**Kick-off: reception robot with a tilting screen head, and its charging dock**

We are building an indoor robot that greets visitors, answers them on a screen and leads them to a room. The customer rents these robots to trade fairs, clinics and offices. Units travel by van every week, strangers handle them, and depot staff repair them with hand tools. We plan 1,000 robots a year, each with a dock. This is a mid-price product.

What it must do:
- Face the eyes of anyone 0.8 m away, from a seated visitor (1.2 m) to a standing one (1.7 m).
- Stand no taller than 1.5 m and turn on the spot within a 700 mm circle.
- Weigh no more than 60 kg with its dock, so that two people can load it.
- Lead at 1 m/s on hard floor and short carpet, cross 5 mm door strips and climb 5 degree ramps.
- Take a 20 N push from a finger on the screen or the body, standing on a level floor, without tipping or giving way.
- Run for 8 hours at an average of 60 W, then recharge unattended within 4 hours from a 230 V socket.
- Slow down for people, notice steps down, stop when its front touches someone, and carry a stop button for a standard 22 mm panel hole. Moving parts must not trap fingers.
- Show no screw heads from the front.
- Let a depot replace any scuffed outer panel, and change the battery without removing a panel.

It works indoors, at 5 to 35 °C, and is wiped down daily.

We assemble and test in house. Our suppliers cover machining, casting, plastics moulding, sheet metal, tube work, extrusions, springs, printing, rubber, glass, painting, plating, wiring and circuit boards.

**Design reasoning**

## What the brief means in numbers

I take z up from the floor and start from these cases:

- **Viewing angle.** With the screen's middle near 1.25 m, eyes at 1.7 m and 0.8 m away need about 29° of backward tilt. Seated eyes need about 4° forward. I choose 10° forward to 35° back.
- **Push.** 20 N at 1.25 m is 25 N m on the base.
- **Ramp.** I allow 485 N of robot weight. 485 × sin 5° = 42 N of thrust.
- **Energy.** 60 W × 8 h = 480 Wh.

## Turning in 700 mm without losing the floor

| Choice | Option | Result |
|---|---|---|
| Wheels | Driven axle 170 mm forward, one castor behind | The tail, 280 mm behind the middle, sweeps a 450 mm radius: 900 mm circle. Loses |
| | Central driven axle and four castors, all rigid | At the foot of a 5° ramp the driven wheels hang 7.9 mm clear. Loses |
| | Central driven axle on springs, four rigid castors | About 605 mm circle, wheels stay down. Chosen |
| Body | Moulded shell that carries the head | Every scuffed panel becomes a structural repair. Loses |
| | Metal mast with unloaded covers | All panels but the ring round the deck and the liner of the scanner's slot come off while the frame stays. Chosen |
| Tilt | Gearmotor directly on the head shaft | A finger's press of 3.2 N m exceeds the 2.5 N m that the worm can hold. Loses |
| | Same gearmotor through a 2:1 belt | The same press puts 1.6 N m on the worm, which it can hold. Chosen |

The 7.9 mm comes from castor wheels 159 mm ahead of the axle and 206 mm behind it: 159 × 206 / 365 × tan 5°. Each driven wheel hangs on a swing arm with a 112 mm lever and ±5° of travel, which gives 9.8 mm each way.

## Wheel load, thrust and tipping

The coil spring is compressed 19 mm at 8.7 N/mm and acts at 54 mm on the 112 mm lever. That puts 80 N on the tyre. The wheel's own weight brings it to about 115 N, so some 250 N stays on the castors.

- **Grip:** 2 × 115 N × 0.6 = 138 N.
- **Motors:** 2 × 5 N m / 0.0825 m = 121 N continuous, against 42 N on the ramp.
- **Door strip:** a 25 mm radius castor wheel meeting 5 mm needs 0.75 of its load. With the centre of mass over the axle, the front pair carries 250 N × 206 / 365 = 141 N, so it needs 106 N.
- **Push on the screen:** the rear castors can swing in to 170 mm. 250 N × 0.17 m / 1.25 m = 34 N before the castors lift.
- **Push sideways:** 250 N × 0.13 m / 1.25 m = 26 N.

The battery sits in an opening in the chassis, between 38 and 133 mm above the floor, to keep the mass low.

## A mast that keeps load off the covers

A 6.35 mm steel chassis carries the wheels and battery. Four posts lift a 4.76 mm steel deck clear of the scanner's slot. Two aluminium uprights, 25 × 50 mm, stand on the deck and carry the top plate.

20 N at the top of the glass gives 23 N m at the foot of the mast, shared by two uprights. Each has a section modulus of 7,400 mm³ across its screw holes, so the stress is 1.5 MPa. Strength doesn't set this section. Its 10 mm thick ends are there to take threads.

## Nodding without trapping fingers

A press at the top edge of the glass has a 159 mm lever to the tilt axis: 20 N × 0.159 m = 3.2 N m. The friction hub slips at 3.5 N m, so it holds a finger's press, lets a hand push the head back and passes at most 1.75 N m to the worm. The worm holds the head without power. Its 1.5 N m rating in motion would fall short of the hub's 1.75 N m, so the gearmotor is also rated to hold 2.5 N m at rest. That leaves room for the scatter of the hub's setting. Two 6000 bearings in milled cheeks carry the shaft.

The gap between the head and the neck closes as the head nods. A switching strip on the head's lower edge trips at 10 N and makes the controller back off.

## Seeing and stopping

A scanner looks out through a 40 mm slot around the front of the base, over about 240°. Two depth cameras look forward, turned 32° to the left and right. A third looks 20° down for steps. Behind the soft bumper, a safety edge trips after 2 mm and has 6 mm left.

The stop button brakes the wheels through the driver, then a relay disconnects it. With the power off, a resistor drags on the motors. A button on the back releases this drag so that staff can push the robot.

## Pieces and how they are made

| Pieces | Material | Process | What it asks of the shape |
|---|---|---|---|
| Body covers | ABS, mostly painted | Injection moulding | Walls mostly 2.5 to 3 mm, draft, bosses along the pull |
| Head shells, port panel, dock shells | PC-ABS, V0 grade for port and dock | Injection moulding | Screw posts and wells along the pull |
| Bumper | TPU | Injection moulding | Slotted tabs that let it move 8 mm |
| Light covers, light guide, chest window | PC | Injection moulding | Draft |
| Flat windows | Acrylic | Laser cutting | Flat seats in the covers |
| Chassis, deck, arms, brackets | Steel S235 | Laser, most bent | Inside bends of one thickness |
| Top plate, head plate | Aluminium 5052 | Laser, head plate bent | Flat mounting faces |
| Uprights | Aluminium 6063 | Sawn extrusion, drilled | One piece for both sides |
| Axle clamps, cheeks, ears | Aluminium 6061 | Milling | Open seats and bores |
| Posts, pins, shaft, spring caps, charge contacts | Steel, stainless steel, aluminium, brass | Turning | Bar sizes |
| Suspension springs | Spring steel | Coiling | Fits over a centring cap |

At 1,000 a year, moulds pay for the curved covers. The brackets stay laser cut, with no press tools to buy.

## Bought units

The main ones are the hub motors, castors, worm gearmotor, 25.2 V 20 Ah pack, scanner, cameras, wheel driver, computer, 14 inch display with touch glass, and charger. The pack holds 504 Wh.

## Leads through the neck

The head's power lead climbs one side of the mast and its data lead the other. Both pass behind the tilt shaft and end in a loop that takes up the tilt. The chassis is cut back beside each axle to clear the motor cable as the arm swings.

## Building it and opening it again

1. Wheels, springs, sensors and port go on the chassis, then the deck and base covers.
2. The mast and the bench-built tilt unit follow.
3. The front covers are screwed on from inside. The rear covers, the chest sides and the arms, with their forearm covers already glued on, close the body.
4. The head is built, clamped to its shaft and closed.
5. The battery goes in last, from below, on a tray with four screws.

## Check against the brief

| Target | Verdict |
|---|---|
| Eyes at 1.2 to 1.7 m | Met: 1.09 to 1.82 m at 0.8 m |
| Height 1.5 m | Met: 1.36 m at the worst tilt |
| 700 mm turning circle | Met: about 605 mm |
| 60 kg with dock | Met on estimate: the budget is 47.7 kg, but adding up the pieces gives about 52 kg, without the parts that are still to be added, such as brakes, scanner and larger pack. To be weighed with them |
| 1 m/s | Met: 139 rpm on 165 mm wheels is 1.2 m/s |
| 5 mm strips, 5° ramps | Met on paper: 106 N and 42 N against 138 N of grip. Carpet to be tested |
| 20 N push | Tipping met on a level floor: 31 N at the top of the glass, 24 N from the side. The worm then carries 1.6 N m of the 2.5 N m that it can hold. To be tested: the covers and the slip hub, whose margin at the top edge of the glass is only 0.3 N m; the setting's scatter must still be taken off it, and the head's own weight reckoned in at each tilt |
| 8 h at 60 W | Met only when new: 504 Wh / 60 W = 8.4 h, but under 8 h once the pack has lost 5%. It needs a larger pack, whose room must be worked out |
| Recharge in 4 h | 20 Ah / 7 A = 2.9 h, plus the final taper. A robot that still draws 60 W (2.4 A) would need 4.3 h, so it must sleep in the dock or get a stronger charger. To be tested with the larger pack, which takes longer |
| Slow for people, see steps | To be tested. No sensor looks for steps behind, where the robot backs into its dock: one must be added |
| Stop on touch | Missed at speed. Braking unloads each tyre to about 94 N, and the 113 N of grip that is left stops 49 kg within 6 mm only from about 0.17 m/s; above that, the sensors must slow it first. That takes a safety-rated scanner, which costs more and needs more room than the present one has, and a slowing distance still to be worked out |
| Stop button | Met: 22.3 mm hole |
| No trapped fingers | To be tested. If the strip fails, the slip hub still allows an estimated 54 to 63 N, so the controller lets the head nod only while the strip's end resistor reads right; otherwise the head may only back off |
| No screws seen from the front | Met in a level view: the skirt's side screws lie 13 mm behind its widest line. Standing visitors look down on the lower ones, which need caps |
| Panel replacement | Partly met: the front skirt and chest panels come off only after the rear ones, the base's rear cover only after the rear skirt, its front cover only after the bumper, the neck covers only after the shoulder cap and the light panel, the shoulder cap after the head and the chest sides, the light panel after the chest window, the chest sides only after the arms, and the ring round the base and the slot's liner only with the deck and mast. The ring and liner must be split, which takes more moulds; one of their screws still lies under the power board. The glued forearm covers would hide the arms' screws, so each has two 12 mm holes in its side for a driver, and is replaced together with its arm |
| Battery change | Met without removing a panel, but the robot must be raised or laid down; a depot stand must hold it and catch the tray |
| 5 to 35 °C, daily wiping | To be tested |
| Van travel, loading by two | Not shown: the frame needs grips and lashing points, then a shaking test |
| Repair with hand tools | Met for screwed joints: keys, drivers and spanners fit them |
| Mid price | Not costed; all pieces must be priced before release |

Two more weak spots can't stay. There is no parking brake, so a dead robot creeps down a 5° ramp at an estimated 0.5 m/s. Both hub motors need power-off brakes of at least 3.5 N m, twice the 42 N × 0.0825 m / 2 = 1.7 N m that only balances the slope, with a hand release; their current counts towards the 60 W, and both that and their room inside the base must still be checked. Only the front has a touch edge. The rear needs one too, clear of the port.

Across a 5° slope, a sideways push of about 15 N at the head already lifts the castors. The controller must know ramps from the robot's map and its inertial sensor, take them only straight up or down, and plan no turn or wait there. If someone blocks the way, the robot must stand straight until it can go on. This software is still to be written.

Open points, not yet in the model that follows:
- Holding up release: brakes, scanner, rear edge, depot stand, larger pack, sleep in the dock or a stronger charger, rear step sensor, grips, lashing points, screw caps, ramp software, pricing.
- Holding up only their moulds: ring, liner.

design.py (build123d, millimetres) builds the pieces and their assembly, and ends with product, the parts list, where each made piece names the folder of its shop programs. Its other words: bodies: what moves as one, the first standing still; joins: how the copies of a body hold; joints: a tree, each at 0 in the pose drawn; loose: taken away before the rest moves; stops: copies that meet at the end of a range; couples: gears, screws, belts and cables; rolls: how it runs on the floor; springs: their two ends; cables: drawn only; order: each copy with the way it comes from, and how far; show: about six seconds of the product at work; along: threaded on before the wire is fixed; beside: lies by the product; yearly: how many are made in a year; spec: the ratings, loads, sizes and flows of such a product; drives: what moves each axis. Part 1 of 5:

FILE: design.py
"""Reception robot: two hub motors under a round base, a mast inside moulded covers, and a tilting screen head, with its dock."""
import math
from bisect import bisect
from functools import cache

from build123d import *


# ---------------------------------------------------------------- sizes of the skin
WALL, THIN, SEAM = 3.0, 2.5, 0.8
DRAFT = math.tan(math.radians(0.6))  # on edges that run along a mould's pull
MID = 10  # y of the widest line of base, skirt and chest
# Rows: z, half width, reach to the front, reach to the rear, fullness in front, fullness behind, depth of the two facets.
BASE = [(10, 257, 271, 278, 2.38, 2.8, 0), (210, 245.5, 248, 272, 2.38, 2.8, 0)]
TAIL = [(10, 262, 271, 280, 2.35, 2.8, 0), (210, 257.5, 271, 276, 2.35, 2.8, 0)]
RING = [(200, 249, 250, 270, 2.4, 2.8, 0), (238, 250, 269, 271, 2.3, 2.8, 0), (300, 251, 270, 272, 2.3, 2.8, 0)]
TORSO = [
    (280, 258, 288, 282, 2.36, 2.9, 1), (296, 248, 266, 268, 2.36, 2.9, 1), (330, 228, 223, 239, 2.33, 2.75, 0.85),
    (380, 199, 177, 202, 2.35, 2.5, 0.5), (450, 167, 145, 168, 2.5, 2.4, 0.15), (540, 139, 120, 140, 2.7, 2.3, 0),
    (620, 123, 106, 124, 2.9, 2.3, 0), (700, 116, 98, 114, 3, 2.3, 0), (780, 119, 97, 113, 3, 2.3, 0),
    (880, 130, 102, 117, 2.8, 2.3, 0), (960, 144, 108, 123, 2.5, 2.2, 0), (1030, 158, 117, 129, 2.2, 2.1, 0),
    (1075, 161, 122, 132, 2.1, 2.05, 0), (1130, 161, 124, 133, 2.1, 2, 0)]
FACET = (12, 48)  # the skirt's facets lie between these bearings from the front
SKIRT_LOW, SLOT_LOW, SLOT_HIGH, RING_TOP, HEM, WAIST = 25, 160, 200, 293, 294, 702
RING_BEVEL = (2, 6)  # width and height, round the top of ring and trim
LAP, LAP_FLAP, LAP_PLAY = 6, 1.4, 0.15  # the front skirt's lip lies under a flap of the rear one
RIB_DEEP, RIB_ROOT, RIB_TIP = 12, 2, 1.5  # inside the skirts
SIDE_SCREW_Y, SIDE_SCREW_Z = 23, (340, 480, 635)  # behind each seam of the skirt
SLANT = ((-80, 25), (12, 199))  # y, z: the seam between the front and the rear cover of the base
BUMPER, BUMPER_R = [(7.6, 22), (0, 22.3), (0, 58), (13, 61)], 7.5  # depth behind its face and z, from lip to lip; the radius of its two shoulders
BUMPER_END = ((-137, 20), (-137, 46), (-160, 62))  # y, z
BASE_WINDOW = ((49, 163), (36, 125))  # half width and z of its upper and lower edge
BASE_WINDOW_Y, NOSE_Y, NOSE_Z = -247, -249, 230
HEM_WINDOW, HEM_BEARING = (130, -217, 272), 32
HEM_PANE, HEM_BEAD = (85, 22, 2), (3.8, 0.8)  # a window, and the width at foot and top of the bead round it
TRIM_EDGE, TRIM_R = [(231, RING_TOP + 20), (231, 287), (222, 249), (96, 249), (72, 273)], 12  # x, z; the radius of its corners
TAIL_LIGHT_Z, TAIL_LIGHT_END = 160, 128  # a band round the rear, from this bearing
LIDAR = (0, -185)
SLOT_WALL = [(45, -140), (262, -34)]  # x, y: the slot's back wall leaves the lidar 240 degrees
APRON_EDGE = [(100, 725), (99, WAIST), (94, 630), (90, 540), (87, 460), (85, 418), (76, 394), (54, 384), (0, 382)]  # x, z
APRON_PAD = [(80, 650), (77, 590), (74, 520), (71, 460), (69, 424), (63, 408), (46, 403), (0, 402)]
APRON_TOP = [(62, 732), (54, 744)]  # x, z; the apron parts from the chest's sides along a seam
INSERT_EDGE = [(86, 977), (85, 920), (81, 824), (77, 770), (70, 751), (54, 745)]
WINDOW_EDGE, WINDOW_R = [(86, 977), (76, 976), (57, 952)], (22, 8)  # the radii of its lower and its upper corners
INSERT_SINK = 2
INSERT_BEVEL, INSERT_BEVEL_DEEP = [(745, 8), (770, 7), (824, 5), (1080, 4)], 1.4  # z and width of the bevel round insert and window
TONGUE = [(-42, WAIST), (-30, 677), (0, 672), (20, 672), (38, 674), (52, WAIST)]  # y, z: the chest reaches into the skirt under each arm
BACK_HALF = 78  # half width of the back panel
POCKET = [(-61, 745), (-56, 800), (-56, 870), (-56, 940), (-50, 988), (-22, 1022), (22, 1038), (54, 1026), (62, 970), (56, 880), (38, 795), (10, 732), (-20, 711), (-54, 714)]  # y, z
POCKET_FLOOR = ((101, 720), (125, 1000))  # x, z
ARM_BACK = ((106, 720), (140, 1030))  # x, z
ARM = [(720, -53, -40, 113), (727, -58, -28, 121), (740, -59, -15, 129), (760, -56, 0, 139), (800, -45, 19, 154), (863, -29, 35, 167),  # z, front y, rear y, outer x
       (900, -27, 40, 167), (960, -29, 44, 165), (988, -27, 45, 164), (1008, -11, 44, 162), (1023, 8, 41, 158), (1031, 21, 36, 150)]
ARM_FULL = 4
CUFF = [(-75, 846), (-30, 864), (8, 882), (80, 882), (80, 722), (-24, 728), (-50, 754), (-75, 760)]  # y, z
SHOULDER_Z, SHOULDER_SLOPE = 1058, 20
SHOULDER = Pos(0, MID, SHOULDER_Z) * Rot(SHOULDER_SLOPE, 0, 0)  # the cap, the neck and the tilt unit are drawn in this frame
CAP_LIP, CAP_TOP = 3.5, 26
PIVOT_Y, PIVOT_Z = 78, 114
NECK = [(23.5, 96, -78, 108, 2.8), (28, 92, -68, 107, 2.8), (33, 83, -38, 106, 2.8), (37, 73, 0, 105, 2.9), (41, 64, 33, 104, 3),  # z, half width, front y, rear y, fullness
        (47, 57, 46, 103, 3.3), (58, 53, 49, 103, 3.8), (80, 51, 49.5, 103.5, 4.2), (106, 50, 50, 105, 4.2)]
BARREL_R, BARREL_HALF = 30, 54
NECK_SEAM = ((45, NECK[0][0]), (PIVOT_Y, PIVOT_Z - BARREL_R))  # y, z
LIGHT_HALF, DOT, DOT_PITCH = 84, 4.8, 6.6
LIGHT_BAR, LIGHT_BAR_UP = 62, 0.76  # the bar in the crescent: its length, and its share of the way up the panel
TILT, TILT_RANGE = 25, (-10, 35)  # as drawn, and its whole travel, back from upright
HEAD_W, HEAD_H, HEAD_R, HEAD_RIM, HEAD_CROWN = 328, 234, 24, 24, 9
HEAD_BACK = [(HEAD_RIM, 164.6, -117.6, 117.6, 24), (46, 151, -107, 116, 36), (63, 128, -92, 113, 42), (74, 100, -74, 106, 44)]  # depth, half width, bottom, top, corner
HINGE_V, HINGE_DEPTH = -44, 50  # the tilt axis, below the screen's middle and behind the glass
PIVOT = (SHOULDER * Pos(0, PIVOT_Y, PIVOT_Z)).position
HEAD = Pos(PIVOT) * Rot(90 - TILT, 0, 0) * Pos(0, -HINGE_V, HINGE_DEPTH)  # x right, y up the screen, z out of the glass
DOCK_W, DOCK_H, DOCK_R, DOCK_FRONT, DOCK_BACK = 430, 336, 55, 288, 374
DOCK_FACE = (378, 112, 316, 32)  # width, bottom, top, corner
DOCK_LAMP, DOCK_LAMP_D = (-47, 314), 6  # x, y on its top

# ---------------------------------------------------------------- sizes of the frame
PLATE, DECK_T, BRACKET_T, SHEET_T = 6.35, 4.76, 3.42, 2.28
CHASSIS_Z = 68
CHASSIS_TOP = CHASSIS_Z + PLATE
DECK_Z = SLOT_HIGH + WALL
DECK_TOP = DECK_Z + DECK_T
POSTS = [(s * x, y) for x, y in ((92, -74), (120, 112)) for s in (1, -1)]
POST_D = 19.05
ANGLE_HOLE = 26
COVER_FIX = [(s * x, y) for x, y in ((92, -228), (202, -140)) for s in (1, -1)]
RAIL, RAIL_Y = (6.35, 19.05), -260.8  # the flat bar behind the bumper, and the middle of its nose
RAIL_RUNS = [(350, 7, 26), (180, 53, 26)]  # from the nose outward: radius and angle of a bend, and the straight after it
EDGE, EDGE_TRAVEL = (12, 18), 8  # depth and height of the safety edge on it, which trips after 2 of its travel
GUIDES, GUIDE_TAB, GUIDE_PLAY = (82, 216), (18, 7, 2.4), 0.3  # along the rail from its nose; a tab's width, reach past its screw, and thickness
GUIDE_SCREW = (3, 4.5, 4, 3, 7, 1.8)  # DIN 923: diameter and length of thread, shoulder and head
TAIL_FOOT, TAIL_FOOT_TURN = (111, 265.6), 166.5  # x, y and bearing of the angles that hold the rear cover's lower rim
TAIL_FIX = [(s * x, y) for x, y in ((222, 72), (140, 212)) for s in (1, -1)]
LINER_FIX = [(s * x, y) for x, y in ((36, -127), (158, -71)) for s in (1, -1)]
TRIM_Z, TRIM_MID_X, TRIM_MID_Y, TRIM_END = 282, 60, -235, (200, -134)
MAST_X, MAST_W, MAST_D, MAST_WALL, MAST_END = 70, 25, 50, 5, 10
MAST_FRONT, MAST_REAR, MAST_SIDE = MID - MAST_D / 2, MID + MAST_D / 2, MAST_X + MAST_W / 2
FIX_X, FIX_STEP = 42, 80  # cover screws on the chest brackets
CHEST_REACH, SKIRT_REACH = 80, 100  # from the mast's middle to the brackets' faces
FRONT_LEVELS, REAR_LEVELS = (690, 912), (660, 912)
SKIRT_FIX_X, SKIRT_FIX_Z, APRON_FIX_Z = 112, 462, 522
SIDE_FIX = [(MID - (MAST_D - MAST_END) / 2, z) for z in (812, 945)] + [(MID + (MAST_D - MAST_END) / 2, 890)]
ARM_FIX = [(-22, 782), (4, 852)]
ARM_PEG = (10, 985)
TOP_Z = -8  # the top plate's upper face, in the shoulder frame
CAP_FIX = [(s * x, y) for x, y in ((124, -16), (114, 58)) for s in (1, -1)]
LIGHT_FIX = [(76, -96), (-76, -96)]
CHEEK_X, CHEEK_T, CHEEK_HALF, NECK_FIX_Z = 28, 9.525, 16, 46
STOP_Y, STOP_Z, STOP_D = 107, 848, 22.3  # a 22 mm panel hole to IEC 60947-5-1
SWITCH_Y, SWITCH_Z, SWITCH_D = 118, 948, 16.2  # a 16 mm panel hole, as for the charge socket
SWITCH_PITCH, DISH_D = 26, 50  # the power switch stands over the free-wheel button in one dish, the stop button in another
POWER_Z, RELEASE_Z = SWITCH_Z + SWITCH_PITCH / 2, SWITCH_Z - SWITCH_PITCH / 2
SPEAKER_Z = 790
PORT_HALF, PORT_TOP, PORT_Y, CONTACT_X, CONTACT_Z = 75, 150, 277, 35, 56
REAR_SENSOR_Y, REAR_RISES = 255, (40, 64)  # over the chassis: the range sensor that looks back, and the dock's receiver
PORT_WINDOW, PORT_WINDOW_Z, PORT_WINDOW_LAND = (64, 44), 126, 4
BOSS_D, PILOT_D, WELL_D, WELL_FLOOR = 8.2, 3.4, 9.4, 2.5
GLASS, GLASS_T = (HEAD_W - 3.6, HEAD_H - 3.6, HEAD_R - 1.8), 1.8  # width, height and corner
GLASS_TAPE, SEAT_T, PANEL_DEPTH = 0.5, 1.7, 13  # foam tape between glass and seat lets the frame grow and shrink
FLOOR_DEPTH = GLASS_T + GLASS_TAPE + SEAT_T
HEAD_FIX = [(sx * 128, sy * 105) for sx in (1, -1) for sy in (1, -1)]
PANEL_FIX = [(x, sy * 101) for x in (84, -84) for sy in (1, -1)]
DISPLAY, PICTURE = (316, 186, 5), (310, 175)  # a 14 inch panel
EYES = [(0, 104), (-26, 104)]
MIC_R, MIC_DEPTH, MIC_DISH = 14, 44, (36, 0.6)
MIC_SLOPE, MIC_STACK = 6.5, (2, 4, 4.8)  # parallel to the cover's top: foam, the array, and its seal, which the cover squeezes to 3.4

ANGLE_W, ANGLE_FOOT, ANGLE_PITCH, ANGLE_BACK = 24, 28, 13, 20  # the small angles, and the screws in their feet
SENSOR_PITCH, SOCKET_DROP = 45, 7  # M3 holes in the back of a camera or sensor, and its socket below them
PLUG_SLOT, USB_C = (16, 9), (8.4, 2.6, 6.2)  # passes a USB-C plug's body of 12.35 x 6.5; the socket's mouth and depth
WHEEL_R, WHEEL_W, TRACK = 82.5, 45, 390
AXLE_D, AXLE_FLAT, AXLE_COLLAR, AXLE_END = 16, 6.5, 20, 82  # the hub motor's axle; its end lies this far from the tyre's middle
# The pivot lies low, so that a newton of thrust changes the tyre's load by only 42 / 112 of a newton.
SWING_X, SWING_W, SWING_Y, SWING_Z, SWING = 136, 54, -112, 42, 5  # the arm's middle and width, its pivot, and its travel each way
NOTCH_X = 95  # the chassis is cut back to here, clear of the motor's cable when the arm hangs on its droop stop
WEB_Z, PIVOT_RIM = 26, 14  # the arm's underside, and the metal round the pivot
WEB_TOP, FLAT_Z = WEB_Z + BRACKET_T, WHEEL_R + AXLE_FLAT
FORK_W = SWING_W + 2.8 + 2 * BRACKET_T
FORK_PITCH, DOWEL_D = 24, 4  # two screws across the fork, two dowels along it
FORK_SLOT, CLAMP_SLOT = (5.2, 4.2), (5, 4.05)  # one dowel of each pair stands in a slot that points at the other
CLAMP_TOP = AXLE_FLAT - 1  # over the axle's middle; the cap bears on the flat
AXLE_CAP_T = 9.53  # the cap stands clear of the block; its screws are tightened to 5 N m
CLAMP, CLAMP_PITCH, CLAMP_DOWELS = (38.1, 47.625, WHEEL_R + CLAMP_TOP - WEB_TOP), (18, 32), 26
# 8.7 N/mm x 19 on a lever of 54 / 112, and the wheel's own weight, put 115 N on each tyre; the castors keep 250 N.
SPRING_Y, SPRING_D, SPRING_WIRE, SPRING_COILS, FREE = -58, 28, 2.8, 4.5, 57.6
SPRING_FITTED = CHASSIS_Z - WEB_TOP
SPRING_CAP = (21.5, 7)  # it centres the spring on the arm, and meets the bump stop
BUMP_STOP, DROOP_STOP, DROOP_Y = (21.5, 14, 27), (20, 20, 8.5), -44  # diameter at foot and tip, and length
CASTORS = [(s * x, y) for x, y in ((132, -177), (164, 188)) for s in (1, -1)]  # as far out as their swing allows
GROMMETS, GROMMET_D = [(0, 215), (178, -118)], 16  # for the leads of the contacts and of the safety edge
CASTOR_R, TRAIL = 25, 18
BATTERY, BATTERY_Y, TRAY_Z, TRAY_T = (130, 200, 95), 12, 36, 1.9
BATTERY_TOP, TRAY_LIP = TRAY_Z + TRAY_T + BATTERY[2], CHASSIS_Z - TRAY_T  # the tray hangs under the chassis, and the pack comes out with it
TRAY_FIX = [(sx * 45, BATTERY_Y + sy * 122) for sx in (1, -1) for sy in (1, -1)]
STRAP_FIX = [(sx * 85, BATTERY_Y + sy * 10) for sx in (1, -1) for sy in (1, -1)]
LIDAR_Z, LIDAR_PITCH = 136, 43
LIDAR_FIX = [(sx * 50, LIDAR[1] + sy * 18) for sx in (1, -1) for sy in (1, -1)]
SENSOR_RISE, BASE_SENSOR_Y, CAMERA_DEEP = 64, -222, 22
NOSE_CAMERA_Y, NOSE_RISE, NOSE_DIP = -210, 32.5, 20  # the nose camera looks down for steps
FOOT_FIX_X, FOOT_FIX_Y, FOOT_ROWS = (-66, -22, 22, 66), 32, (24, 54)
HEM_FIX = [(s * 150, -134, 330) for s in (1, -1)]  # two more bosses of the front skirt, over its hem
STAY = [(237, DECK_TOP), (237, 307), (174, 412), (126, 558), (114, 650)]  # x, z: a strip behind each seam of the skirt
STAY_Y, STAY_W, STAY_FOOT, STAY_FEET = 16, 26, 58, 44
CABLE_CLAMP_Z = (420, 600, 750)
DROP_WEB, DROP_FIX = 22, 44  # a bracket's web and mast screws lie so far below its lowest cover screw
SPEAKER_STEP, AMP_Z = 36, 824
TOP_ANGLE_FIX, TOP_ANGLE_ROWS = 17, (26, 44)
DRIVER_AT, DRIVER_FIX = (0, 166), (137, 66)
USB_AT = (0, -102)
USB_FIX = [(s * 60, USB_AT[1]) for s in (1, -1)]
POWER_AT, POWER_BOARD = (-162, -4), (96, 190)
MOTION_AT, MOTION_BOARD = (162, 8), (80, 130)
LAMP_AT, LAMP_BOARD = (0, -96), (124, 26)
BOARD_T, BOARD_EDGE, STANDOFF = 1.6, 5, 12
STRIP_BOARD, STRIP_T = (6, 80), 1
# Sockets on the boards: x, y, and turn.
POWER_PLUGS = {"battery": (30, -78, 180), "drives": (32, -44, 180), "contacts": (-41, -16, 0), "socket": (-27, -16, 0), "switch": (-8, -89, 180), "stop": (33, 23, 90), "motion": (42.5, 42, 90), "head": (32, 42, 90),
               "amplifier": (32, 77, 90), "hub": (33, 59, 90), "brake": (43, 23, 90), "free wheel": (23, -10, 0), "status": (30, 6, 0)}
MOTION_PLUGS = {"power": (-33, 26, 90), "wheels": (-33, 5, 90), "usb": (-33, -22, 90), "tilt": (-16, 46, 0), "encoder": (12, 43, 0), "lamp": (33, 30, 90), "left strip": (33, 15, 90), "right strip": (33, 0, 90),
                "edge": (33, -20, 90), "base sensor": (-14, -58, 0), "chest sensor": (12, -58, 0), "rear sensor": (-14, 58, 0), "receiver": (12, 58, 0), "pack": (-33, 46, 90), "monitor": (22, -42, 0),
                "tail lamp": (33, 44, 90), "pinch strip": (33, -32, 90)}
LAMP_PLUG = (0, 8, 0)
MOTOR_Y, MOTOR_Z, MOTOR_X = 62, -45, -21  # the gearmotor's shaft and its face, in the shoulder frame
MOTOR_FIX = [(u, v) for u in (-11, 31) for v in (14, -14)]
BELT_PITCH, BELT_W, BELT_X, TEETH = 5, 9, -9, (14, 28)  # HTD 5M
YOKE_PITCH = 18
YOKE_FIX = [(s * (CHEEK_X + CHEEK_T / 2), PIVOT_Y + v * YOKE_PITCH / 2) for s in (1, -1) for v in (1, -1)]
YOKE_DOWELS, YOKE_DOWEL_D = [(s * (CHEEK_X + CHEEK_T / 2), PIVOT_Y) for s in (1, -1)], 3
MOTOR_FOOT = (-CHEEK_X - CHEEK_T / 2, 30)
CHEEK_FIX = [(s * 12.5, -14) for s in (1, -1)]  # for the stop plate on one cheek, the encoder on the other
SHAFT_D, JOURNAL, SHAFT_FLAT, FLAT_X = 12, 10, 4, 55.8
PIN_X, STOP_PIN, OVERRUN = 23.5, (5, 24), 2  # the stop pin meets its plate so many degrees past the range
PIN_TURN = SHOULDER_SLOPE + sum(TILT_RANGE) / 2  # the stop pin points down the neck at mid travel
PANEL_BACK = PANEL_DEPTH + SHEET_T
EAR_X, EAR_T, EAR_W, EAR_PITCH, EAR_FEET = 56, 12.7, 31.75, 18, 22
EAR_RISE, EAR_TOP = HINGE_DEPTH - PANEL_BACK, SHAFT_FLAT - 0.5  # under and over the shaft's axis; the cap bears on the flat
EAR_FIX = [(s * (EAR_X + EAR_T / 2), HINGE_V + v * EAR_FEET / 2) for s in (1, -1) for v in (1, -1)]
COMPUTER, COMPUTER_V, COMPUTER_FIX = (146, 102), 40, (138, 94)
SINK, SINK_V = (80, 60, 22), 6  # the computer's heat sink, and its middle above the board's
FAN, FAN_PITCH = (60, 10), 50
VENT_W, VENT_PITCH, OUTLET_X = 3, 5, 68
PINCH, PINCH_NOTCH = (200, 8), 10  # length and thickness of the pinch strip, and what it takes off the rim of the head's frame
MIC_V, SOCKET_X, ANTENNA_X, ANTENNA_V, TAIL_V = 116.5, 60, (46, 0, -46), -104, -113
SOCKET_ROW, SOCKET_ROW_HIGH = 45, 6.5  # the small sockets along the computer's upper and lower edge
SHIELD, SHIELD_V = (124, 40), -89.5  # covers the leads that the neck's slot would lay open

X, Y, Z = Vector(1, 0, 0), Vector(0, 1, 0), Vector(0, 0, 1)
LOW = (Align.CENTER, Align.CENTER, Align.MIN)
CUT, KEEP = Mode.SUBTRACT, Mode.INTERSECT
SQUARE = [(-1, -1), (1, -1), (1, 1), (-1, 1)]


# ---------------------------------------------------------------- lofted surfaces
def steps(a, b, count):
    return [a + (b - a) * k / count for k in range(count + 1)]


def along(line, at):
    """The first value of a straight line of two points, where its second is at."""
    (a, u), (b, v) = line
    return a + (b - a) * (at - u) / (v - u)


def ease(turn, none, full):
    t = min(1, max(0, (abs(turn) - none) / (full - none)))
    return t * t * (3 - 2 * t)


def both(points):
    """A right half, and back along its mirror image."""
    return [*points, *((-x, v) for x, v in reversed(points) if x)]


def blend(rows, z, straight=False):
    """The row at z, on curves that pass through the given rows and never overshoot them."""
    k = min(max(bisect([r[0] for r in rows], z) - 1, 0), len(rows) - 2)
    h = rows[k + 1][0] - rows[k][0]
    t, out = (z - rows[k][0]) / h, []
    for i in range(1, len(rows[0])):
        rate = lambda j: (rows[j + 1][i] - rows[j][i]) / (rows[j + 1][0] - rows[j][0])
        mean = lambda p, q: 2 * p * q / (p + q) if p * q > 0 else 0
        p = rate(k) if straight or k == 0 else mean(rate(k - 1), rate(k))
        q = rate(k) if straight or k == len(rows) - 2 else mean(rate(k), rate(k + 1))
        out.append((1 + 2 * t) * (1 - t) ** 2 * rows[k][i] + t * (1 - t) ** 2 * h * p + t * t * (3 - 2 * t) * rows[k + 1][i] + t * t * (t - 1) * h * q)
    return out


def unit(turn, n):
    """Across and forward on a unit oval of fullness n, at a bearing from the front."""
    s, c = math.sin(math.radians(turn)), math.cos(math.radians(turn))
    r = (abs(s) ** n + abs(c) ** n) ** (-1 / n)
    return r * s, r * c


def rounds(rows, lean=0.0, straight=False):
    """The outline of base, ring or torso as a function of z and bearing. lean: draft of a half, + for the front one."""
    row = cache(lambda z: blend(rows, z, straight))

    def point(z, turn):
        half, front, rear, n_front, n_rear, facet = row(z)
        ahead = math.cos(math.radians(turn)) > 0
        u, v = unit(turn, n_front if ahead else n_rear)
        if ahead and facet and FACET[0] < abs(turn) < FACET[1]:
            (a, b), (c, d) = unit(FACET[0], n_front), unit(FACET[1], n_front)
            k = 1 - facet * (1 - (a * d - b * c) / (abs(u) * (d - b) - v * (c - a)))
            u, v = u * k, v * k
        y = v * (front + MID if ahead else rear - MID)
        return Vector(u * (half - y * math.tan(math.radians(lean))), MID - y, z)
    return point


def inset(shape, z, turn, d):
    """The point of a surface, moved d into it and kept at its height."""
    p, run = shape(z, turn), shape(z, turn + 1) - shape(z, turn - 1)
    out = Vector(run.Y, -run.X, 0).normalized()
    slope = (shape(z + 1, turn) - shape(z - 1, turn)).dot(out) / 2
    return p - out * (d(z, turn) if callable(d) else d) * math.hypot(1, slope)


def hoop(points, arcs=0):
    """A spline closed by its chord; or, with the first point again at the end, a smooth ring of so many arcs."""
    n = len(points) - 1
    if not arcs:
        return Wire([Edge.make_spline(points, parameters=list(range(n + 1))), Edge.make_line(points[-1], points[0])])
    way = lambda i: (points[(i + 1) % n] - points[(i - 1) % n]) * (2 / 3) - (points[(i + 2) % n] - points[(i - 2) % n]) / 12
    ends = [round(k) for k in steps(0, n, arcs)]
    return Wire([Edge.make_spline(points[a:b + 1], [way(a), way(b)], parameters=list(range(b - a + 1)), scale=False) for a, b in zip(ends, ends[1:])])


def skin(shape, levels, turns, d=0.0, ruled=False):
    """The solid under a surface, d below it, between two bearings (closed by a chord) or all round."""
    return Solid.make_loft([hoop([inset(shape, z, t, d) for t in turns], 3 * (turns[-1] - turns[0] == 360)) for z in levels], ruled)


def front_y(shape, x, z, d, start=0):
    """Where the front lies at x and z; from a start of 180, the rear."""
    low, high = start, 90
    for _ in range(16):
        turn = (low + high) / 2
        p = inset(shape, z, turn, d)
        low, high = (turn, high) if p.X < abs(x) else (low, turn)
    return p.Y


def grown(points, by, closed=False):
    """A line of points, moved to its left."""
    out = []
    for k, (u, v) in enumerate(points):
        a, b = (points[k - 1], points[(k + 1) % len(points)]) if closed else (points[max(k - 1, 0)], points[min(k + 1, len(points) - 1)])
        way = (Vector(u - a[0], v - a[1]).normalized() if a != (u, v) else Vector()) + (Vector(b[0] - u, b[1] - v).normalized() if b != (u, v) else Vector())
        g = (by(v) if callable(by) else by) * (2 / way.length if way.length > 1.01 else 1)
        out.append((u - way.normalized().Y * g, v + way.normalized().X * g))
    return out


def curve(points, count):
    """More points on a smooth line through these."""
    rows = [(k, *p) for k, p in enumerate(points)]
    return [tuple(blend(rows, t)) for t in steps(0, len(points) - 1, count)]


def prism(axis, a, b, *runs):
    """An outline drawn across x (y, z), y (x, z) or z (x, y), from a to b along it. A list is a run of straight lines, a tuple a spline."""
    put = {"x": lambda u, v: Vector(a, u, v), "y": lambda u, v: Vector(u, a, v), "z": lambda u, v: Vector(u, v, a)}[axis]
    edges, runs = [], [type(run)(put(*p) for p in run) for run in runs]
    for run, after in zip(runs, [*runs[1:], runs[0]]):
        edges += [Edge.make_spline(list(run))] if isinstance(run, tuple) else [Edge.make_line(p, q) for p, q in zip(run, run[1:])]
        edges += [Edge.make_line(run[-1], after[0])] if (run[-1] - after[0]).length > 1e-6 else []
    return Solid.extrude(Face(Wire(edges)), {"x": X, "y": Y, "z": Z}[axis] * (b - a))


def block(x0, x1, y0, y1, z0, z1):
    return Solid.make_box(abs(x1 - x0), abs(y1 - y0), abs(z1 - z0), Plane((min(x0, x1), min(y0, y1), min(z0, z1))))


def rod(at, way, d, length, draft=0.0):
    plane, wide = Plane(Vector(at), z_dir=Vector(way)), d / 2 + length * math.tan(math.radians(draft))
    return Solid.make_cone(d / 2, wide, length, plane) if draft else Solid.make_cylinder(d / 2, length, plane)


def rim(points, r, plane):
    """A closed outline with round corners, on a plane."""
    face = Face(Wire.make_polygon([(*p, 0) for p in points]))
    return (face.fillet_2d(r, face.vertices()) if r else face).outer_wire().moved(plane.location)


def mound(shape, edge, bevel, foot, top):
    """A bevelled rise on the front of a surface: its foot lies bevel outside the edge, foot below the surface; its top lies top below it."""
    rings = []
    for f in (1.4, -0.4):
        half = grown(curve(edge, 21), lambda z: f * bevel(z))
        half = [(half[0][0], edge[0][1]), *half[1:-1], (0, half[-1][1])]
        rings.append([Vector(x, front_y(shape, x, z, f * foot(z) + (1 - f) * top(z)), z) for x, z in both(half)])
    flat = lambda ring, y: [Vector(p.X, y, p.Z) for p in ring]
    way = lambda r, k: (r[min(k + 1, len(r) - 1)] - r[max(k - 1, 0)]) / (2 if 0 < k < len(r) - 1 else 1)
    runs = lambda r: [Edge.make_spline(r[k:k + 7], [way(r, k), way(r, k + 6)], parameters=list(range(7)), scale=False) for k in range(0, len(r) - 1, 6)]
    return Solid.make_loft([Wire([*runs(r), Edge.make_line(r[-1], r[0])]) for r in (flat(rings[0], -25), *rings, flat(rings[1], -330))], True)


def pilot_hole(at, way, depth, d=PILOT_D):
    return rod(Vector(at) - way, way, d, depth + 1, -0.6)


def fixings(room, bosses=(), wells=()):
    """What a cover's screws take out of it: its room less bosses and wells, the bosses' pilot holes, and the wells' bores. Each is (seat, way towards the skin)."""
    posts, holes = [], []
    for at, way in bosses:
        at = Vector(at)
        reach = min((p - at).dot(way) for p, n in room.find_intersection_points(Axis(at, way)) if (p - at).dot(way) > 0)
        posts.append(rod(at, way, BOSS_D, reach + 14, 0.6))
        holes.append(pilot_hole(at, way, min(reach - 1, 38)))
    for at, way in wells:
        at = Vector(at)
        posts.append(rod(at, way, WELL_D + 4.4, 90, 1))
        holes += [rod(at + way * WELL_FLOOR, way, WELL_D, 90, 1), rod(at - way, way, 4.5, WELL_FLOOR + 2)]
    return room.cut(*posts) if posts else room, holes


def hollow(room, bosses=(), wells=(), ribs=()):
    """Shells the part that is being built, and leaves its screw bosses, wells and ribs."""
    room, holes = fixings(room, bosses, wells)
    for rib in ribs:
        room = room.cut(rib)
    add(room, mode=CUT)
    if holes:
        add(holes, mode=CUT)


base, tail, ring, torso = rounds(BASE, 1, True), rounds(TAIL, 0, True), rounds(RING, 0, True), rounds(TORSO)
skirt_ahead, skirt_behind = rounds(TORSO, 1), rounds(TORSO, -1)
FRONT, REAR, ROUND = steps(-96, 96, 40), steps(84, 276, 24), steps(180, 540, 48)
WALL_OF = lambda y: Plane((0, y, 0), x_dir=(1, 0, 0), z_dir=(0, -1, 0))  # x, z on a wall that faces forward
FACETS = [Plane((s * HEM_WINDOW[0], HEM_WINDOW[1], 0), x_dir=X.rotate(Axis.Z, s * HEM_BEARING), z_dir=(-Y).rotate(Axis.Z, s * HEM_BEARING)) for s in (1, -1)]
STRIP = Plane((0, *SLANT[0]), x_dir=(1, 0, 0), z_dir=(0, SLANT[0][1] - SLANT[1][1], SLANT[1][0] - SLANT[0][0]))  # y runs up the slanted seam
STRIP_X, STRIP_V, STRIP_LONG = 255, 83, 106
STRIP_HIGH, STRIP_STEP = (9, 5), (8, 14)  # it stands higher below than above; where along it the step begins and ends
STRIP_LEAD = (1.2, -45)  # the hole for its lead lies past the board's end
UNDER_SHOULDER = block(-300, 300, -400, 400, -600, -SEAM).moved(SHOULDER)


# ---------------------------------------------------------------- covers of the base
def base_window_edge(g):
    (a, top), (b, low) = BASE_WINDOW
    return grown([(-a, top), (a, top), (b, low), (-b, low)], g, True)


def base_front_form(d):
    (a, top), (b, low) = BASE_WINDOW
    mouth = grown([(-a - 26, top + 2), (a + 26, top + 2), (b + 10, low - 10), (-b - 10, low - 10)], d * 0.9, True)
    recess = Solid.make_loft([rim(base_window_edge(1 + d * 0.6), 7 + d / 2, WALL_OF(BASE_WINDOW_Y + d)), rim(mouth, 8 + d / 2, WALL_OF(BASE_WINDOW_Y - 16 + d))], True)
    lip = BUMPER_END[2][1]
    edge = lambda z, t: -5 * ease(t, 59, 53) * (z == lip - 2) + 4 * ease(t, 15, 25) * (z > SLOT_LOW)  # a flare over the bumper, a bevel under the slot
    return skin(base, (2 - d, lip - 2, lip + 5, SLOT_LOW - 6, SLOT_LOW + 1, 215 + d), FRONT, lambda z, t: d * 1.08 + edge(z, t), True).cut(recess)


def bumper_room(g=0.0, draft=DRAFT):
    y, z = BUMPER_END[2]
    return prism("x", -300, 300, [(-330, 0), (BUMPER_END[0][0] + g, 0), *((y + g, z + g) for y, z in BUMPER_END[1:]), (-330, z + g + draft * (y + 330))])


def over_base_front():
    """The lidar's slot, with a brow over the window."""
    slot = prism("x", -300, 300, [(-14, 220), (-14, SLANT[1][1]), *((y, SLOT_LOW + DRAFT * (y + 130)) for y in (-48, -330)), (-330, 220)])
    return slot.cut(prism("y", -340, -200, both([(79, SLOT_LOW - 2), (62, 169)])))


def make_base_front():
    with BuildPart() as part:
        add(base_front_form(0))
        add(prism("x", -300, 300, [(-330, SKIRT_LOW), *((y - SEAM, z) for y, z in SLANT), (-330, SLANT[1][1])]), mode=KEEP)
        add([over_base_front(), bumper_room()], mode=CUT)
        hollow(base_front_form(WALL), [((x, y, CHASSIS_TOP + ANGLE_HOLE), -Y) for x, y in COVER_FIX])
        add(Solid.extrude(Face(rim(base_window_edge(-6), 3, WALL_OF(BASE_WINDOW_Y - 1))), Y * 6), mode=CUT)
    return part.part


@cache
def rail_path(past=0):
    with BuildLine() as line:
        at, way = Vector(0, RAIL_Y), X
        for (r, bend, straight), more in zip(RAIL_RUNS, (0, past)):
            arc = JernArc(at, way, r, bend)
            at, way = arc @ 1 + (arc % 1) * (straight + more), arc % 1
            Line(arc @ 1, at)
        mirror(about=Plane.YZ)
    return line.wire()


def on_rail(at, way):
    """x runs along the rail, and y into the robot."""
    return Pos(at) * Rot(0, 0, math.degrees(math.atan(way.Y / way.X)))


RAIL_Z, BUMPER_FACE, BUMPER_PAST = CHASSIS_Z - ANGLE_HOLE, RAIL[0] / 2 + EDGE[0] + WALL, 30
RAIL_SEATS = [on_rail(e.center(), e % 0) * Pos(0, RAIL[0] / 2) for e in rail_path().edges().filter_by(GeomType.LINE).sort_by(Axis.X)]  # inside its four straights
GUIDE_SEATS = [on_rail(rail_path() @ t, rail_path() % t) for t in (0.5 + s * run / rail_path().length for run in GUIDES for s in (1, -1))]
GUIDE_SCREWS = [Plane(at.position + Z * (RAIL_Z + s * RAIL[1] / 2), z_dir=Z * s).location for s in (1, -1) for at in GUIDE_SEATS]
EDGE_LEAD = RAIL_SEATS[-1] * Pos(-18, 0)  # a hole for the safety edge's lead


def along_rail(points, past=0, rounded=()):
    """A section of (reach ahead of the rail's middle, z), swept along the rail and past its ends. rounded: (corner, radius)."""
    with BuildPart() as part:
        with BuildSketch() as section:
            Polygon(*points, align=None)
            for corner, r in rounded:
                fillet(section.vertices().sort_by_distance(corner)[0], r)
        sweep(Plane((0, RAIL_Y, 0), x_dir=-Y, z_dir=-X) * section.sketch, rail_path(past))
    return part.part


def make_bumper_rail():
    with BuildPart() as part:
        add(along_rail([(u * RAIL[0] / 2, v * RAIL[1] / 2) for u, v in SQUARE]))
        add([rod((0, 2, 0), -Y, d, RAIL[0] + 4).moved(at) for at, d in (*((at, 4) for at in RAIL_SEATS), (EDGE_LEAD, 6))], mode=CUT)
        add([blind_hole(M3_HOLE, at.position - Z * RAIL_Z, -at.z_axis.direction) for at in GUIDE_SCREWS], mode=CUT)
    return part.part


def safety_edge():
    """A rubber profile that switches wherever it is pressed"""
    return along_rail([((RAIL[0] + (1 + u) * EDGE[0]) / 2, RAIL_Z + v * EDGE[1] / 2) for u, v in SQUARE])


def bumper_section(d):
    """From the lower lip to the upper one, d under the skin."""
    outside = [(BUMPER_FACE - deep, z) for deep, z in BUMPER]
    low, *shoulders, top = grown(outside, d)
    return [(outside[0][0], low[1]), *shoulders, (outside[-1][0], top[1])]


def bumper_form(d):
    """What lies behind the bumper, from d under its skin."""
    low, *shoulders, top = bumper_section(d)
    return along_rail([(-60, -20), (low[0], -20), low, *shoulders, top, (top[0], 120), (-60, 120)], BUMPER_PAST, [(p, BUMPER_R - d) for p in shoulders])


def guide_tabs():
    """They lie over and under the rail at each guide. Their inner sides run along the mould's pull"""
    (wide, reach, thick), tabs = GUIDE_TAB, []
    for at in (at * Rot(0, 0, -at.orientation.Z / 2) for at in GUIDE_SEATS):
        inner, outer = sorted(((at * Pos(s * wide / 2, reach)).position for s in (1, -1)), key=lambda p: abs(p.X))
        ahead = [outer - at.y_axis.direction * 60, inner + Vector(-math.copysign(2, inner.X), -90)]
        outline = prism("z", 0, CHASSIS_Z, [(p.X, p.Y) for p in (inner, outer, *ahead)])
        for s in (1, -1):
            z = lambda rise: RAIL_Z + s * (RAIL[1] / 2 + GUIDE_PLAY + rise)
            tabs.append(outline & prism("x", -300, 300, [(at.position.Y + run, z(k * thick + (1 - 2 * k) * run * DRAFT)) for run, k in ((30, 0), (30, 1), (-100, 1), (-100, 0))]))
    return tabs


def guide_slots():
    """Each fans out from its screw, so that the bumper gives way to a blow from ahead and to one square to its skin"""
    slots = []
    for at in GUIDE_SEATS:
        with BuildSketch(Plane.XY.offset(-20)) as slot:
            Polygon(*((p.X, p.Y) for p in (at.position, at.position - Y * EDGE_TRAVEL, at.position - at.y_axis.direction * EDGE_TRAVEL)), align=None)
            offset(amount=GUIDE_SCREW[2] / 2 + 0.1)
        slots.append(Solid.extrude(slot.sketch.face(), Z * (20 + RAIL_Z + RAIL[1] / 2 + GUIDE_SCREW[3] + 0.5)))
    return slots


def bumper_relief():
    """The lips stop short of its two ends, which then pass outside the base's cover."""
    return along_rail([(-9, -20), (BUMPER_FACE - 5, -20), (BUMPER_FACE - 5, 120), (-9, 120)], BUMPER_PAST) & block(-300, 300, BUMPER_END[2][0] - EDGE_TRAVEL, 0, -20, 120)


def make_bumper():
    """A soft skin whose inside lies flat on the safety edge. It hangs by slotted tabs on shoulder screws in the rail."""
    room, cuts = bumper_form(WALL / 2), [*guide_slots(), bumper_relief()]
    with BuildPart() as part:
        add(along_rail(bumper_section(0) + bumper_section(WALL)[::-1], BUMPER_PAST, [(p, BUMPER_R - d) for d in (0, WALL) for p in bumper_section(d)[1:3]]))
        add([tab & room for tab in guide_tabs()])
        add(bumper_room(-SEAM, 0), mode=KEEP)
        add(cuts, mode=CUT)
    return part.part


def base_rear_form(d):
    top, wires = SLOT_HIGH, []
    for z, g in ((SKIRT_LOW - 12 - d, 0), (top - 8 - 0.4 * d, 0), (top - d, 7 - 0.6 * d)):
        points = [inset(tail, z, t, g + d) for t in steps(90, 270, 30)]
        ends = [Vector(p.X, -130 - d, z) for p in (points[-1], points[0])]
        wires.append(Wire([Edge.make_spline(points, [Y, -Y], parameters=list(range(31))), *Wire.make_polygon([points[-1], *ends, points[0]], close=False).edges()]))
    return Solid.make_loft(wires, True).split(STRIP.offset(-d), Keep.BOTTOM)


def base_rear_opening():
    return prism("z", 0, 220, both([(244, -150), (244, 26), (208, 56), (200, 130), (128, 198), (0, 222)]))


def port_notch(g=0.0):
    return prism("y", 240, 300, both([(PORT_HALF + 6 + g, 0), (PORT_HALF + g, PORT_TOP + g)]))


TAIL_SEATS = [Pos(s * TAIL_FOOT[0], TAIL_FOOT[1]) * Rot(0, 0, s * TAIL_FOOT_TURN) for s in (1, -1)]
TAIL_WALL = 4.6  # from an angle's face to the outside, at its screw


@cache
def base_rear_moulding():
    with BuildPart() as part:
        add(base_rear_form(0))
        add(block(-300, 300, -200, 300, 0, SKIRT_LOW), mode=CUT)
        bosses = [rod((x, y, SLOT_HIGH - 18), Z, BOSS_D, 30, 0.7) for x, y in TAIL_FIX]
        hollow(base_rear_form(WALL), ribs=[*bosses, *(block(-6, 6, -9, 0, RAIL_Z - 8, TAIL_LIGHT_Z).moved(at) for at in TAIL_SEATS)])
        add([base_rear_opening(), port_notch()], mode=CUT)
        add([pilot_hole((x, y, SLOT_HIGH), -Z, 20) for x, y in TAIL_FIX], mode=CUT)
    return part.part


def lead_hole(turn):
    at = tail(TAIL_LIGHT_Z, turn)
    return at, (inset(tail, TAIL_LIGHT_Z, turn, 1) - at).normalized()


LEAD_D = 7.5  # passes a lamp's finished lead with its JST PH plug of 5.8 x 4.5
TAIL_LEAD, TAIL_TAPE = TAIL_LIGHT_END + 1.5, TAIL_LIGHT_END + 3  # bearings of the tail lamp's hole and of its end
LEAD_HOLES = [*((STRIP.from_local_coords((s * (STRIP_X - STRIP_LEAD[0]), STRIP_V + STRIP_LEAD[1], 0)), -STRIP.z_dir) for s in (1, -1)), lead_hole(TAIL_LEAD)]  # for the three lights
TAIL_HOLES = [((at * Pos(0, -TAIL_WALL, RAIL_Z)).position, at.y_axis.direction) for at in TAIL_SEATS]  # for two screws


def make_base_rear():
    with BuildPart() as part:
        add(base_rear_moulding())
        add([rod(at - way, way, LEAD_D, WALL + 2) for at, way in LEAD_HOLES] + [rod(at - way, way, 4.5, TAIL_WALL + 2) for at, way in TAIL_HOLES], mode=CUT)
    return part.part


def tail_band(foot, top, high, end):
    """A bead round the rear cover: half widths at its foot and at its top, and its height."""
    depth = {TAIL_LIGHT_Z - foot: 0.6, TAIL_LIGHT_Z - top: -high, TAIL_LIGHT_Z + top: -high, TAIL_LIGHT_Z + foot: 0.6}
    return skin(tail, list(depth), steps(end, 360 - end, 26), lambda z, t: depth[z], True)


def under_tail_band():
    return skin(tail, (TAIL_LIGHT_Z - 12, TAIL_LIGHT_Z + 12), steps(110, 250, 28), -0.05, True)


def make_tail_light():
    with BuildPart() as part:
        add(tail_band(8, 4.5, 3.8, TAIL_LIGHT_END - 2))
        add(block(-300, 300, tail(TAIL_LIGHT_Z, TAIL_LIGHT_END).Y, tail(TAIL_LIGHT_Z, 180).Y + 3.6, 0, 300), mode=KEEP)
        add([under_tail_band(), tail_band(5.2, 3.2, 1.9, TAIL_LIGHT_END - 4)], mode=CUT)
    return part.part


def tail_tape():
    with BuildPart() as part:
        add(tail_band(3, 2.6, 1.4, TAIL_TAPE))
        add(under_tail_band(), mode=CUT)
    return part.part


def strip_form(d):
    (high, low), (start, end) = STRIP_HIGH, STRIP_STEP
    with BuildPart() as part:
        with BuildSketch():
            RectangleRounded(11 - 2 * d, STRIP_LONG - 2 * d, 3 - d)
        extrude(amount=high - d, taper=4)
        add(prism("x", -9, 9, [(start - 2 - d * 0.3, high + 2 * (high - low) / (end - start) - d), (end - d * 0.3, low - d), (STRIP_LONG, low - d), (STRIP_LONG, 2 * high)]), mode=CUT)
    return part.part


def make_light_strip():
    with BuildPart() as part:
        add(strip_form(0))
        hollow(strip_form(1.5))
    return part.part


def liner_form(d):
    levels = {SLOT_LOW - 8 - d: 3.7 + d, SLOT_LOW - d * 0.8: 3.9 + d, SLOT_LOW + 8 - d: 30 + d * 0.2}
    floor = skin(base, list(levels), FRONT, lambda z, t: levels[z] + 4 * ease(t, 15, 25), True)
    (x0, y0), (x1, y1) = SLOT_WALL
    wall = lambda z, g: Wire.make_polygon([(x, y, z) for x, y in [(x0, y0 + g), (x1, y1 + g * 1.1), (x1, 60), (-x1, 60), (-x1, y1 + g * 1.1), (-x0, y0 + g)]])
    back = Solid.make_loft([wall(SLOT_LOW - 7 - d, d), wall(SLOT_HIGH - d, d + 1.5)], True) & skin(base, (140, 205), FRONT, 11 + d, True)
    return floor.fuse(back)


def make_slot_liner():
    with BuildPart() as part:
        add(liner_form(0))
        add(prism("z", SLOT_LOW - 3, 210, both([(68, -240), (84, -280), (300, -280), (300, -30), (236, -30), (45, -116)])), mode=KEEP)
        add(liner_form(THIN).cut(*(rod((x, y, SLOT_HIGH - 18), Z, BOSS_D, 30, 0.7) for x, y in LINER_FIX)), mode=CUT)
        add([pilot_hole((x, y, SLOT_HIGH), -Z, 20) for x, y in LINER_FIX], mode=CUT)
        with Locations((*LIDAR, SLOT_LOW)):
            Cylinder(28, 30, mode=CUT)
    return part.part


def nose_scoop(d):
    back = [(-44 - d, NOSE_Z - 7 - d), (44 + d, NOSE_Z - 7 - d), (44 + d, NOSE_Z + 7 + d), (-44 - d, NOSE_Z + 7 + d)]
    mouth = [(-56 - d, NOSE_Z - 27 - d), (56 + d, NOSE_Z - 27 - d), (56 + d, NOSE_Z + 9 + d), (-56 - d, NOSE_Z + 9 + d)]
    return Solid.make_loft([rim(back, 6 + d, WALL_OF(NOSE_Y + d)), rim(mouth, 16 + d, WALL_OF(NOSE_Y - 28))], True)


def ring_form(d):
    return skin(ring, (SLOT_HIGH + d, RING[1][0], RING_TOP + 2 * d), ROUND, d, True)


def make_nose_bezel():  # apart from the ring, whose core could not pass it
    with BuildPart() as part:
        add(nose_scoop(THIN))
        add(ring_form(0), mode=KEEP)
        add(nose_scoop(0), mode=CUT)
        with BuildSketch(WALL_OF(NOSE_Y - 1)):
            with Locations((0, NOSE_Z)):
                SlotOverall(72, 11)
        extrude(amount=-8, mode=CUT)
    return part.part


def trim_notch(g=0.0):
    return Solid.make_loft([rim(both(grown(TRIM_EDGE, g + DRAFT * (NOSE_Y - y))), TRIM_R, WALL_OF(y)) for y in (-330, -100)], True)


def ring_bevel():
    wide, high = RING_BEVEL
    levels = (RING_TOP - 1.5 * high, RING_TOP + high / 2)
    return block(-300, 300, -330, 330, RING_TOP - 1.25 * high, RING_TOP + 1).cut(skin(ring, levels, ROUND, lambda z, t: wide * (1 + (z - RING_TOP) / high), True))


def make_ring():
    with BuildPart() as part:
        add(ring_form(0))
        add(ring_bevel(), mode=CUT)
        add([trim_notch(), nose_scoop(THIN + 0.05)], mode=CUT)
        add(ring_form(WALL), mode=CUT)
        add(prism("z", 190, 210, both([(24, -108), (100, -96), (150, -54), (196, -30), (196, 120), (120, 190)])), mode=CUT)
        with Locations(*((x, y, SLOT_HIGH) for x, y in TAIL_FIX + LINER_FIX)):
            Cylinder(2.5, 10, mode=CUT)
        with Locations(*((x, y, DECK_Z) for x, y in DECK_TAPS if y < USB_AT[1] or y > 190 or abs(x) > 196)):
            Cylinder(3.5, 3, mode=CUT)  # room for the tips of the deck's screws
    return part.part


def hem_scoops(d):
    floor, mouth = [(-38, 259), (50, 259), (57, 284), (57, 312), (-58, 312), (-58, 284)], [(-57, 253), (80, 249), (92, 284), (92, 312), (-76, 312), (-76, 284)]
    scoop = Solid.make_loft([rim(grown(floor, -d * 0.6, True), 12 + d * 0.6, FACETS[0].offset(-d)), rim(grown(mouth, -d * 0.9, True), 20 + d * 0.9, FACETS[0].offset(24 - d))], True)
    return [scoop, scoop.mirror(Plane.YZ)]


def trim_form(d):
    return skin(ring, (240 - d, 300 + d), steps(-75, 75, 25), d, True).cut(*hem_scoops(d))


TRIM_FIX = [(s * x, y, TRIM_Z) for x, y in ((TRIM_MID_X, TRIM_MID_Y), TRIM_END) for s in (1, -1)]


def hem_bead():
    """Its flanks lean further than the facet does, so that it leaves the mould."""
    (long, high, thick), (foot, top) = HEM_PANE, HEM_BEAD
    lean = math.degrees(math.atan((foot - top) / 2 / thick))
    with BuildPart() as part:
        with BuildSketch():
            SlotOverall(long + 0.4 + 2 * foot, high + 0.4 + 2 * foot)
        extrude(amount=thick, taper=lean)
        with BuildSketch(Plane.XY.offset(thick)):
            SlotOverall(long + 0.4 + foot - top, high + 0.4 + foot - top)
        extrude(amount=-thick, taper=lean, mode=CUT)
    return part.part


def make_hem_trim():
    with BuildPart() as part:
        add(trim_form(0))
        add([facet.location * Pos(0, HEM_WINDOW[2]) * hem_bead() for facet in FACETS])
        add(trim_notch(-0.6) & block(-300, 300, -330, 0, 200, RING_TOP), mode=KEEP)
        add(ring_bevel(), mode=CUT)
        hollow(trim_form(WALL), [(p, -Y) for p in TRIM_FIX])
        for facet in FACETS:
            with BuildSketch(facet.offset(1)):
                with Locations((0, HEM_WINDOW[2])):
                    SlotOverall(74, 15)
            extrude(amount=8, dir=Y, mode=CUT)
    return part.part


def make_hem_window():
    with BuildPart() as part:
        with BuildSketch():
            SlotOverall(*HEM_PANE[:2])
        extrude(amount=HEM_PANE[2])
    return part.part


def make_nose_window():
    with BuildPart() as part:
        with BuildSketch():
            SlotOverall(86, 13)
        extrude(amount=2)
    return part.part


def make_base_window():
    with BuildPart() as part:
        add(Face(rim(base_window_edge(0), 6, Plane.XY)).moved(Pos(0, -BASE_WINDOW[1][1])))
        extrude(amount=2, dir=Z)
    return part.part


# ---------------------------------------------------------------- skirt and chest
def apron_lift(z):
    return blend([(300, 5), (450, 5), (700, 2), (760, 0)], z)[0]

def apron_prism(g):
    side = grown(curve(APRON_EDGE, 24)[3:], g)
    edge, top = both([*side[:-1], (0, side[-1][1])]), grown([(0, APRON_TOP[1][1]), *APRON_TOP[::-1]], g)[1:]
    return prism("y", -340, -30, *(tuple(edge[k:k + 7]) for k in range(0, len(edge) - 1, 6)), [(-x, z) for x, z in top[::-1]] + top)


def tongue(g):
    return prism("x", -200, 200, [(-150, WAIST + g), *((y, z) for y, z in grown([(-150, WAIST), *TONGUE, (200, WAIST)], g)[1:-1]), (200, WAIST + g), (200, 1200), (-150, 1200)])


def skirt_levels(d):
    """Closer together where the hem flares."""
    return [HEM - 1 - d + (WAIST + 15 - HEM + 2 * d) * t ** 1.3 for t in steps(0, 1, 16)]


def skirt_front_form(d):
    rise = mound(skirt_ahead, APRON_EDGE, lambda z: blend([(300, 11), (520, 11), (730, 4)], z)[0], lambda z: d, lambda z: d - apron_lift(z))
    return skin(skirt_ahead, skirt_levels(d), steps(-96, 96, 48), d).fuse(rise)


def stay_seat(z, y=SIDE_SCREW_Y):
    """The left stay's outer face at a height: z points out of the robot, x to the rear."""
    k = bisect([high for x, high in STAY], z)
    (x0, z0), (x1, z1) = STAY[k - 1:k + 1]
    return Plane((along(STAY[k - 1:k + 1], z), y, z), x_dir=Y, z_dir=(z1 - z0, 0, x0 - x1))


def stay_pads(way, half, offsets):
    """Seats inside the front (-1) or the rear (1) skirt, which the side screws draw onto the stays"""
    section = lambda v, d: Wire.make_polygon([(way * (STAY_W / 2 + d), v + s * (half + d * DRAFT), z) for s, z in ((-1, -d * DRAFT), (1, -d * DRAFT), (1, 12), (-1, 12))])
    pads = [Solid.make_loft([section(v, -STAY_W), section(v, 60)], True).moved(stay_seat(z, STAY_Y).location) for z in SIDE_SCREW_Z for v in offsets]
    return pads + [pad.mirror(Plane.YZ) for pad in pads]


def skirt_ribs(shape, start):
    """One rib over the hem, and two that rise from it to the bracket's screws"""
    ribs = []
    for across, line in ((Z, [(x, HEM_FIX[0][2]) for x in steps(-180, 180, 24)]), *((X, [(s * SKIRT_FIX_X, z) for z in steps(HEM + 10, SKIRT_FIX_Z, 10)]) for s in (1, -1))):
        roots, deep = [Vector(x, front_y(shape, x, z, WALL / 2, start), z) for x, z in line], Y * RIB_DEEP * (-1 if start else 1)
        ribs.append(Solid.make_loft([Wire.make_polygon([p - across * RIB_ROOT / 2, p + across * RIB_ROOT / 2, p + deep + across * RIB_TIP / 2, p + deep - across * RIB_TIP / 2]) for p in roots]))
    return ribs


def skirt_rear_form(d):
    return skin(skirt_behind, skirt_levels(d), REAR, d)


def make_skirt_front():
    with BuildPart() as part:
        add(skirt_front_form(0))
        add(block(-300, 300, -335, MID + LAP, HEM, WAIST + 2).cut(tongue(-SEAM / 2), apron_prism(SEAM / 2), block(-200, 200, -340, -149, WAIST - 5, 800)), mode=KEEP)
        add(block(-300, 300, MID - 0.3, MID + LAP + 1, HEM - 1, WAIST).cut(skirt_rear_form(LAP_FLAP + LAP_PLAY)), mode=CUT)
        bosses = [((s * SKIRT_FIX_X, MID - SKIRT_REACH, SKIRT_FIX_Z), -Y) for s in (1, -1)] + [(p, -Y) for p in HEM_FIX]
        hollow(skirt_front_form(WALL), bosses, ribs=skirt_ribs(skirt_ahead, 0) + stay_pads(-1, RIB_TIP / 2 + 0.2, (-6, 6)))
    return part.part


SKIRT_WELLS = [((s * x, MID + reach, z), Y) for x, reach, z in ((SKIRT_FIX_X, SKIRT_REACH, SKIRT_FIX_Z), (FIX_X, CHEST_REACH, REAR_LEVELS[0])) for s in (1, -1)]


@cache
def skirt_rear_moulding():
    with BuildPart() as part:
        add(skirt_rear_form(0))
        add(block(-300, 300, MID + 0.3, 320, HEM, WAIST + 2).cut(tongue(-SEAM / 2), block(-200, 200, 199, 330, WAIST - 5, 800)), mode=KEEP)
        hollow(skirt_rear_form(WALL), wells=SKIRT_WELLS, ribs=skirt_ribs(skirt_behind, 180) + stay_pads(1, 8, (0,)))
        add(skirt_rear_form(LAP_FLAP) & block(-300, 300, MID, MID + LAP + 0.6, HEM - 1, WAIST), mode=CUT)
    return part.part


@cache
def side_screws():
    """Where each side screw's axis meets the skirt's outside, and the way out."""
    found = []
    for plane in map(stay_seat, SIDE_SCREW_Z):
        at = min((p for p, n in skirt_rear_form(0).find_intersection_points(Axis(plane.origin, plane.z_dir))), key=lambda p: (p - plane.origin).length)
        found.append((at, plane.z_dir))
    return found + [(Vector(-at.X, at.Y, at.Z), Vector(-way.X, way.Y, way.Z)) for at, way in found]


COUNTERSINK, SUNK = 7.2, 0.24  # for an M3 head to ISO 10642, which then lies so far under the skin


def make_skirt_rear():
    with BuildPart() as part:
        add(skirt_rear_moulding())
        sink = lathed((0, 10), (COUNTERSINK / 2, 10), (COUNTERSINK / 2, 0), (1.7, 1.7 - COUNTERSINK / 2), (1.7, -7), (0, -7))
        add([seat(at, way, Y) * sink for at, way in side_screws()], mode=CUT)
    return part.part


def apron_form(d):
    levels, turns = steps(366 - d, 756 + d, 14), steps(-70, 70, 28)
    pad = lambda z: blend([(300, 3), (470, 3), (640, -1.5)], z)[0]
    raised = skin(skirt_ahead, steps(385, 635, 9), steps(-50, 50, 20), lambda z, t: d - apron_lift(z) - pad(z))
    raised &= mound(skirt_ahead, APRON_PAD, lambda z: 5, lambda z: d - apron_lift(z), lambda z: d - apron_lift(z) - 3)
    return skin(skirt_ahead, levels, turns, lambda z, t: d - apron_lift(z)).fuse(raised)


def apron_bevel():
    top = APRON_TOP[1][1]
    return block(-80, 80, -130, -60, top - 14, top + 2).cut(skin(skirt_ahead, (top - 18, top + 4), steps(-60, 60, 12), lambda z, t: -2 if z < top else 2.4, True))


def make_apron():
    with BuildPart() as part:
        add(apron_form(0))
        add(apron_prism(-SEAM / 2), mode=KEEP)
        hollow(apron_form(WALL), [((s * FIX_X, MID - reach, z), -Y) for reach, z in ((SKIRT_REACH, APRON_FIX_Z), (CHEST_REACH, FRONT_LEVELS[0])) for s in (1, -1)])
        add(apron_bevel(), mode=CUT)
    return part.part


def chest_front_form(d):
    return skin(torso, steps(730 - d, 1040 + d, 8), steps(-66, 66, 16), INSERT_SINK + d)


def window_corners(solid):
    """Rounds the corners of the seam between the chest's window and its insert."""
    for (x, z), r in zip(WINDOW_EDGE[::-1], WINDOW_R):
        solid = solid.fillet(r, [e for e in solid.edges().filter_by(Axis.Y) if math.hypot(abs(e.center().X) - x, e.center().Z - z) < 2])
    return solid


def insert_prism(g):
    side = grown(curve(INSERT_EDGE, 15), g)
    top = grown([*WINDOW_EDGE[::-1]], g)
    top = [(top[0][0], WINDOW_EDGE[2][1] + g), top[1]]
    return window_corners(prism("y", -200, -45, tuple(side), tuple((-x, z) for x, z in side[::-1]), [(-x, z) for x, z in top[::-1]] + top))


def make_chest_insert():
    with BuildPart() as part:
        add(chest_front_form(0))
        add(insert_prism(-0.3), mode=KEEP)
        hollow(chest_front_form(THIN), [((s * FIX_X, MID - CHEST_REACH, z), -Y) for z in (FRONT_LEVELS[0] + FIX_STEP, FRONT_LEVELS[1]) for s in (1, -1)])
    return part.part
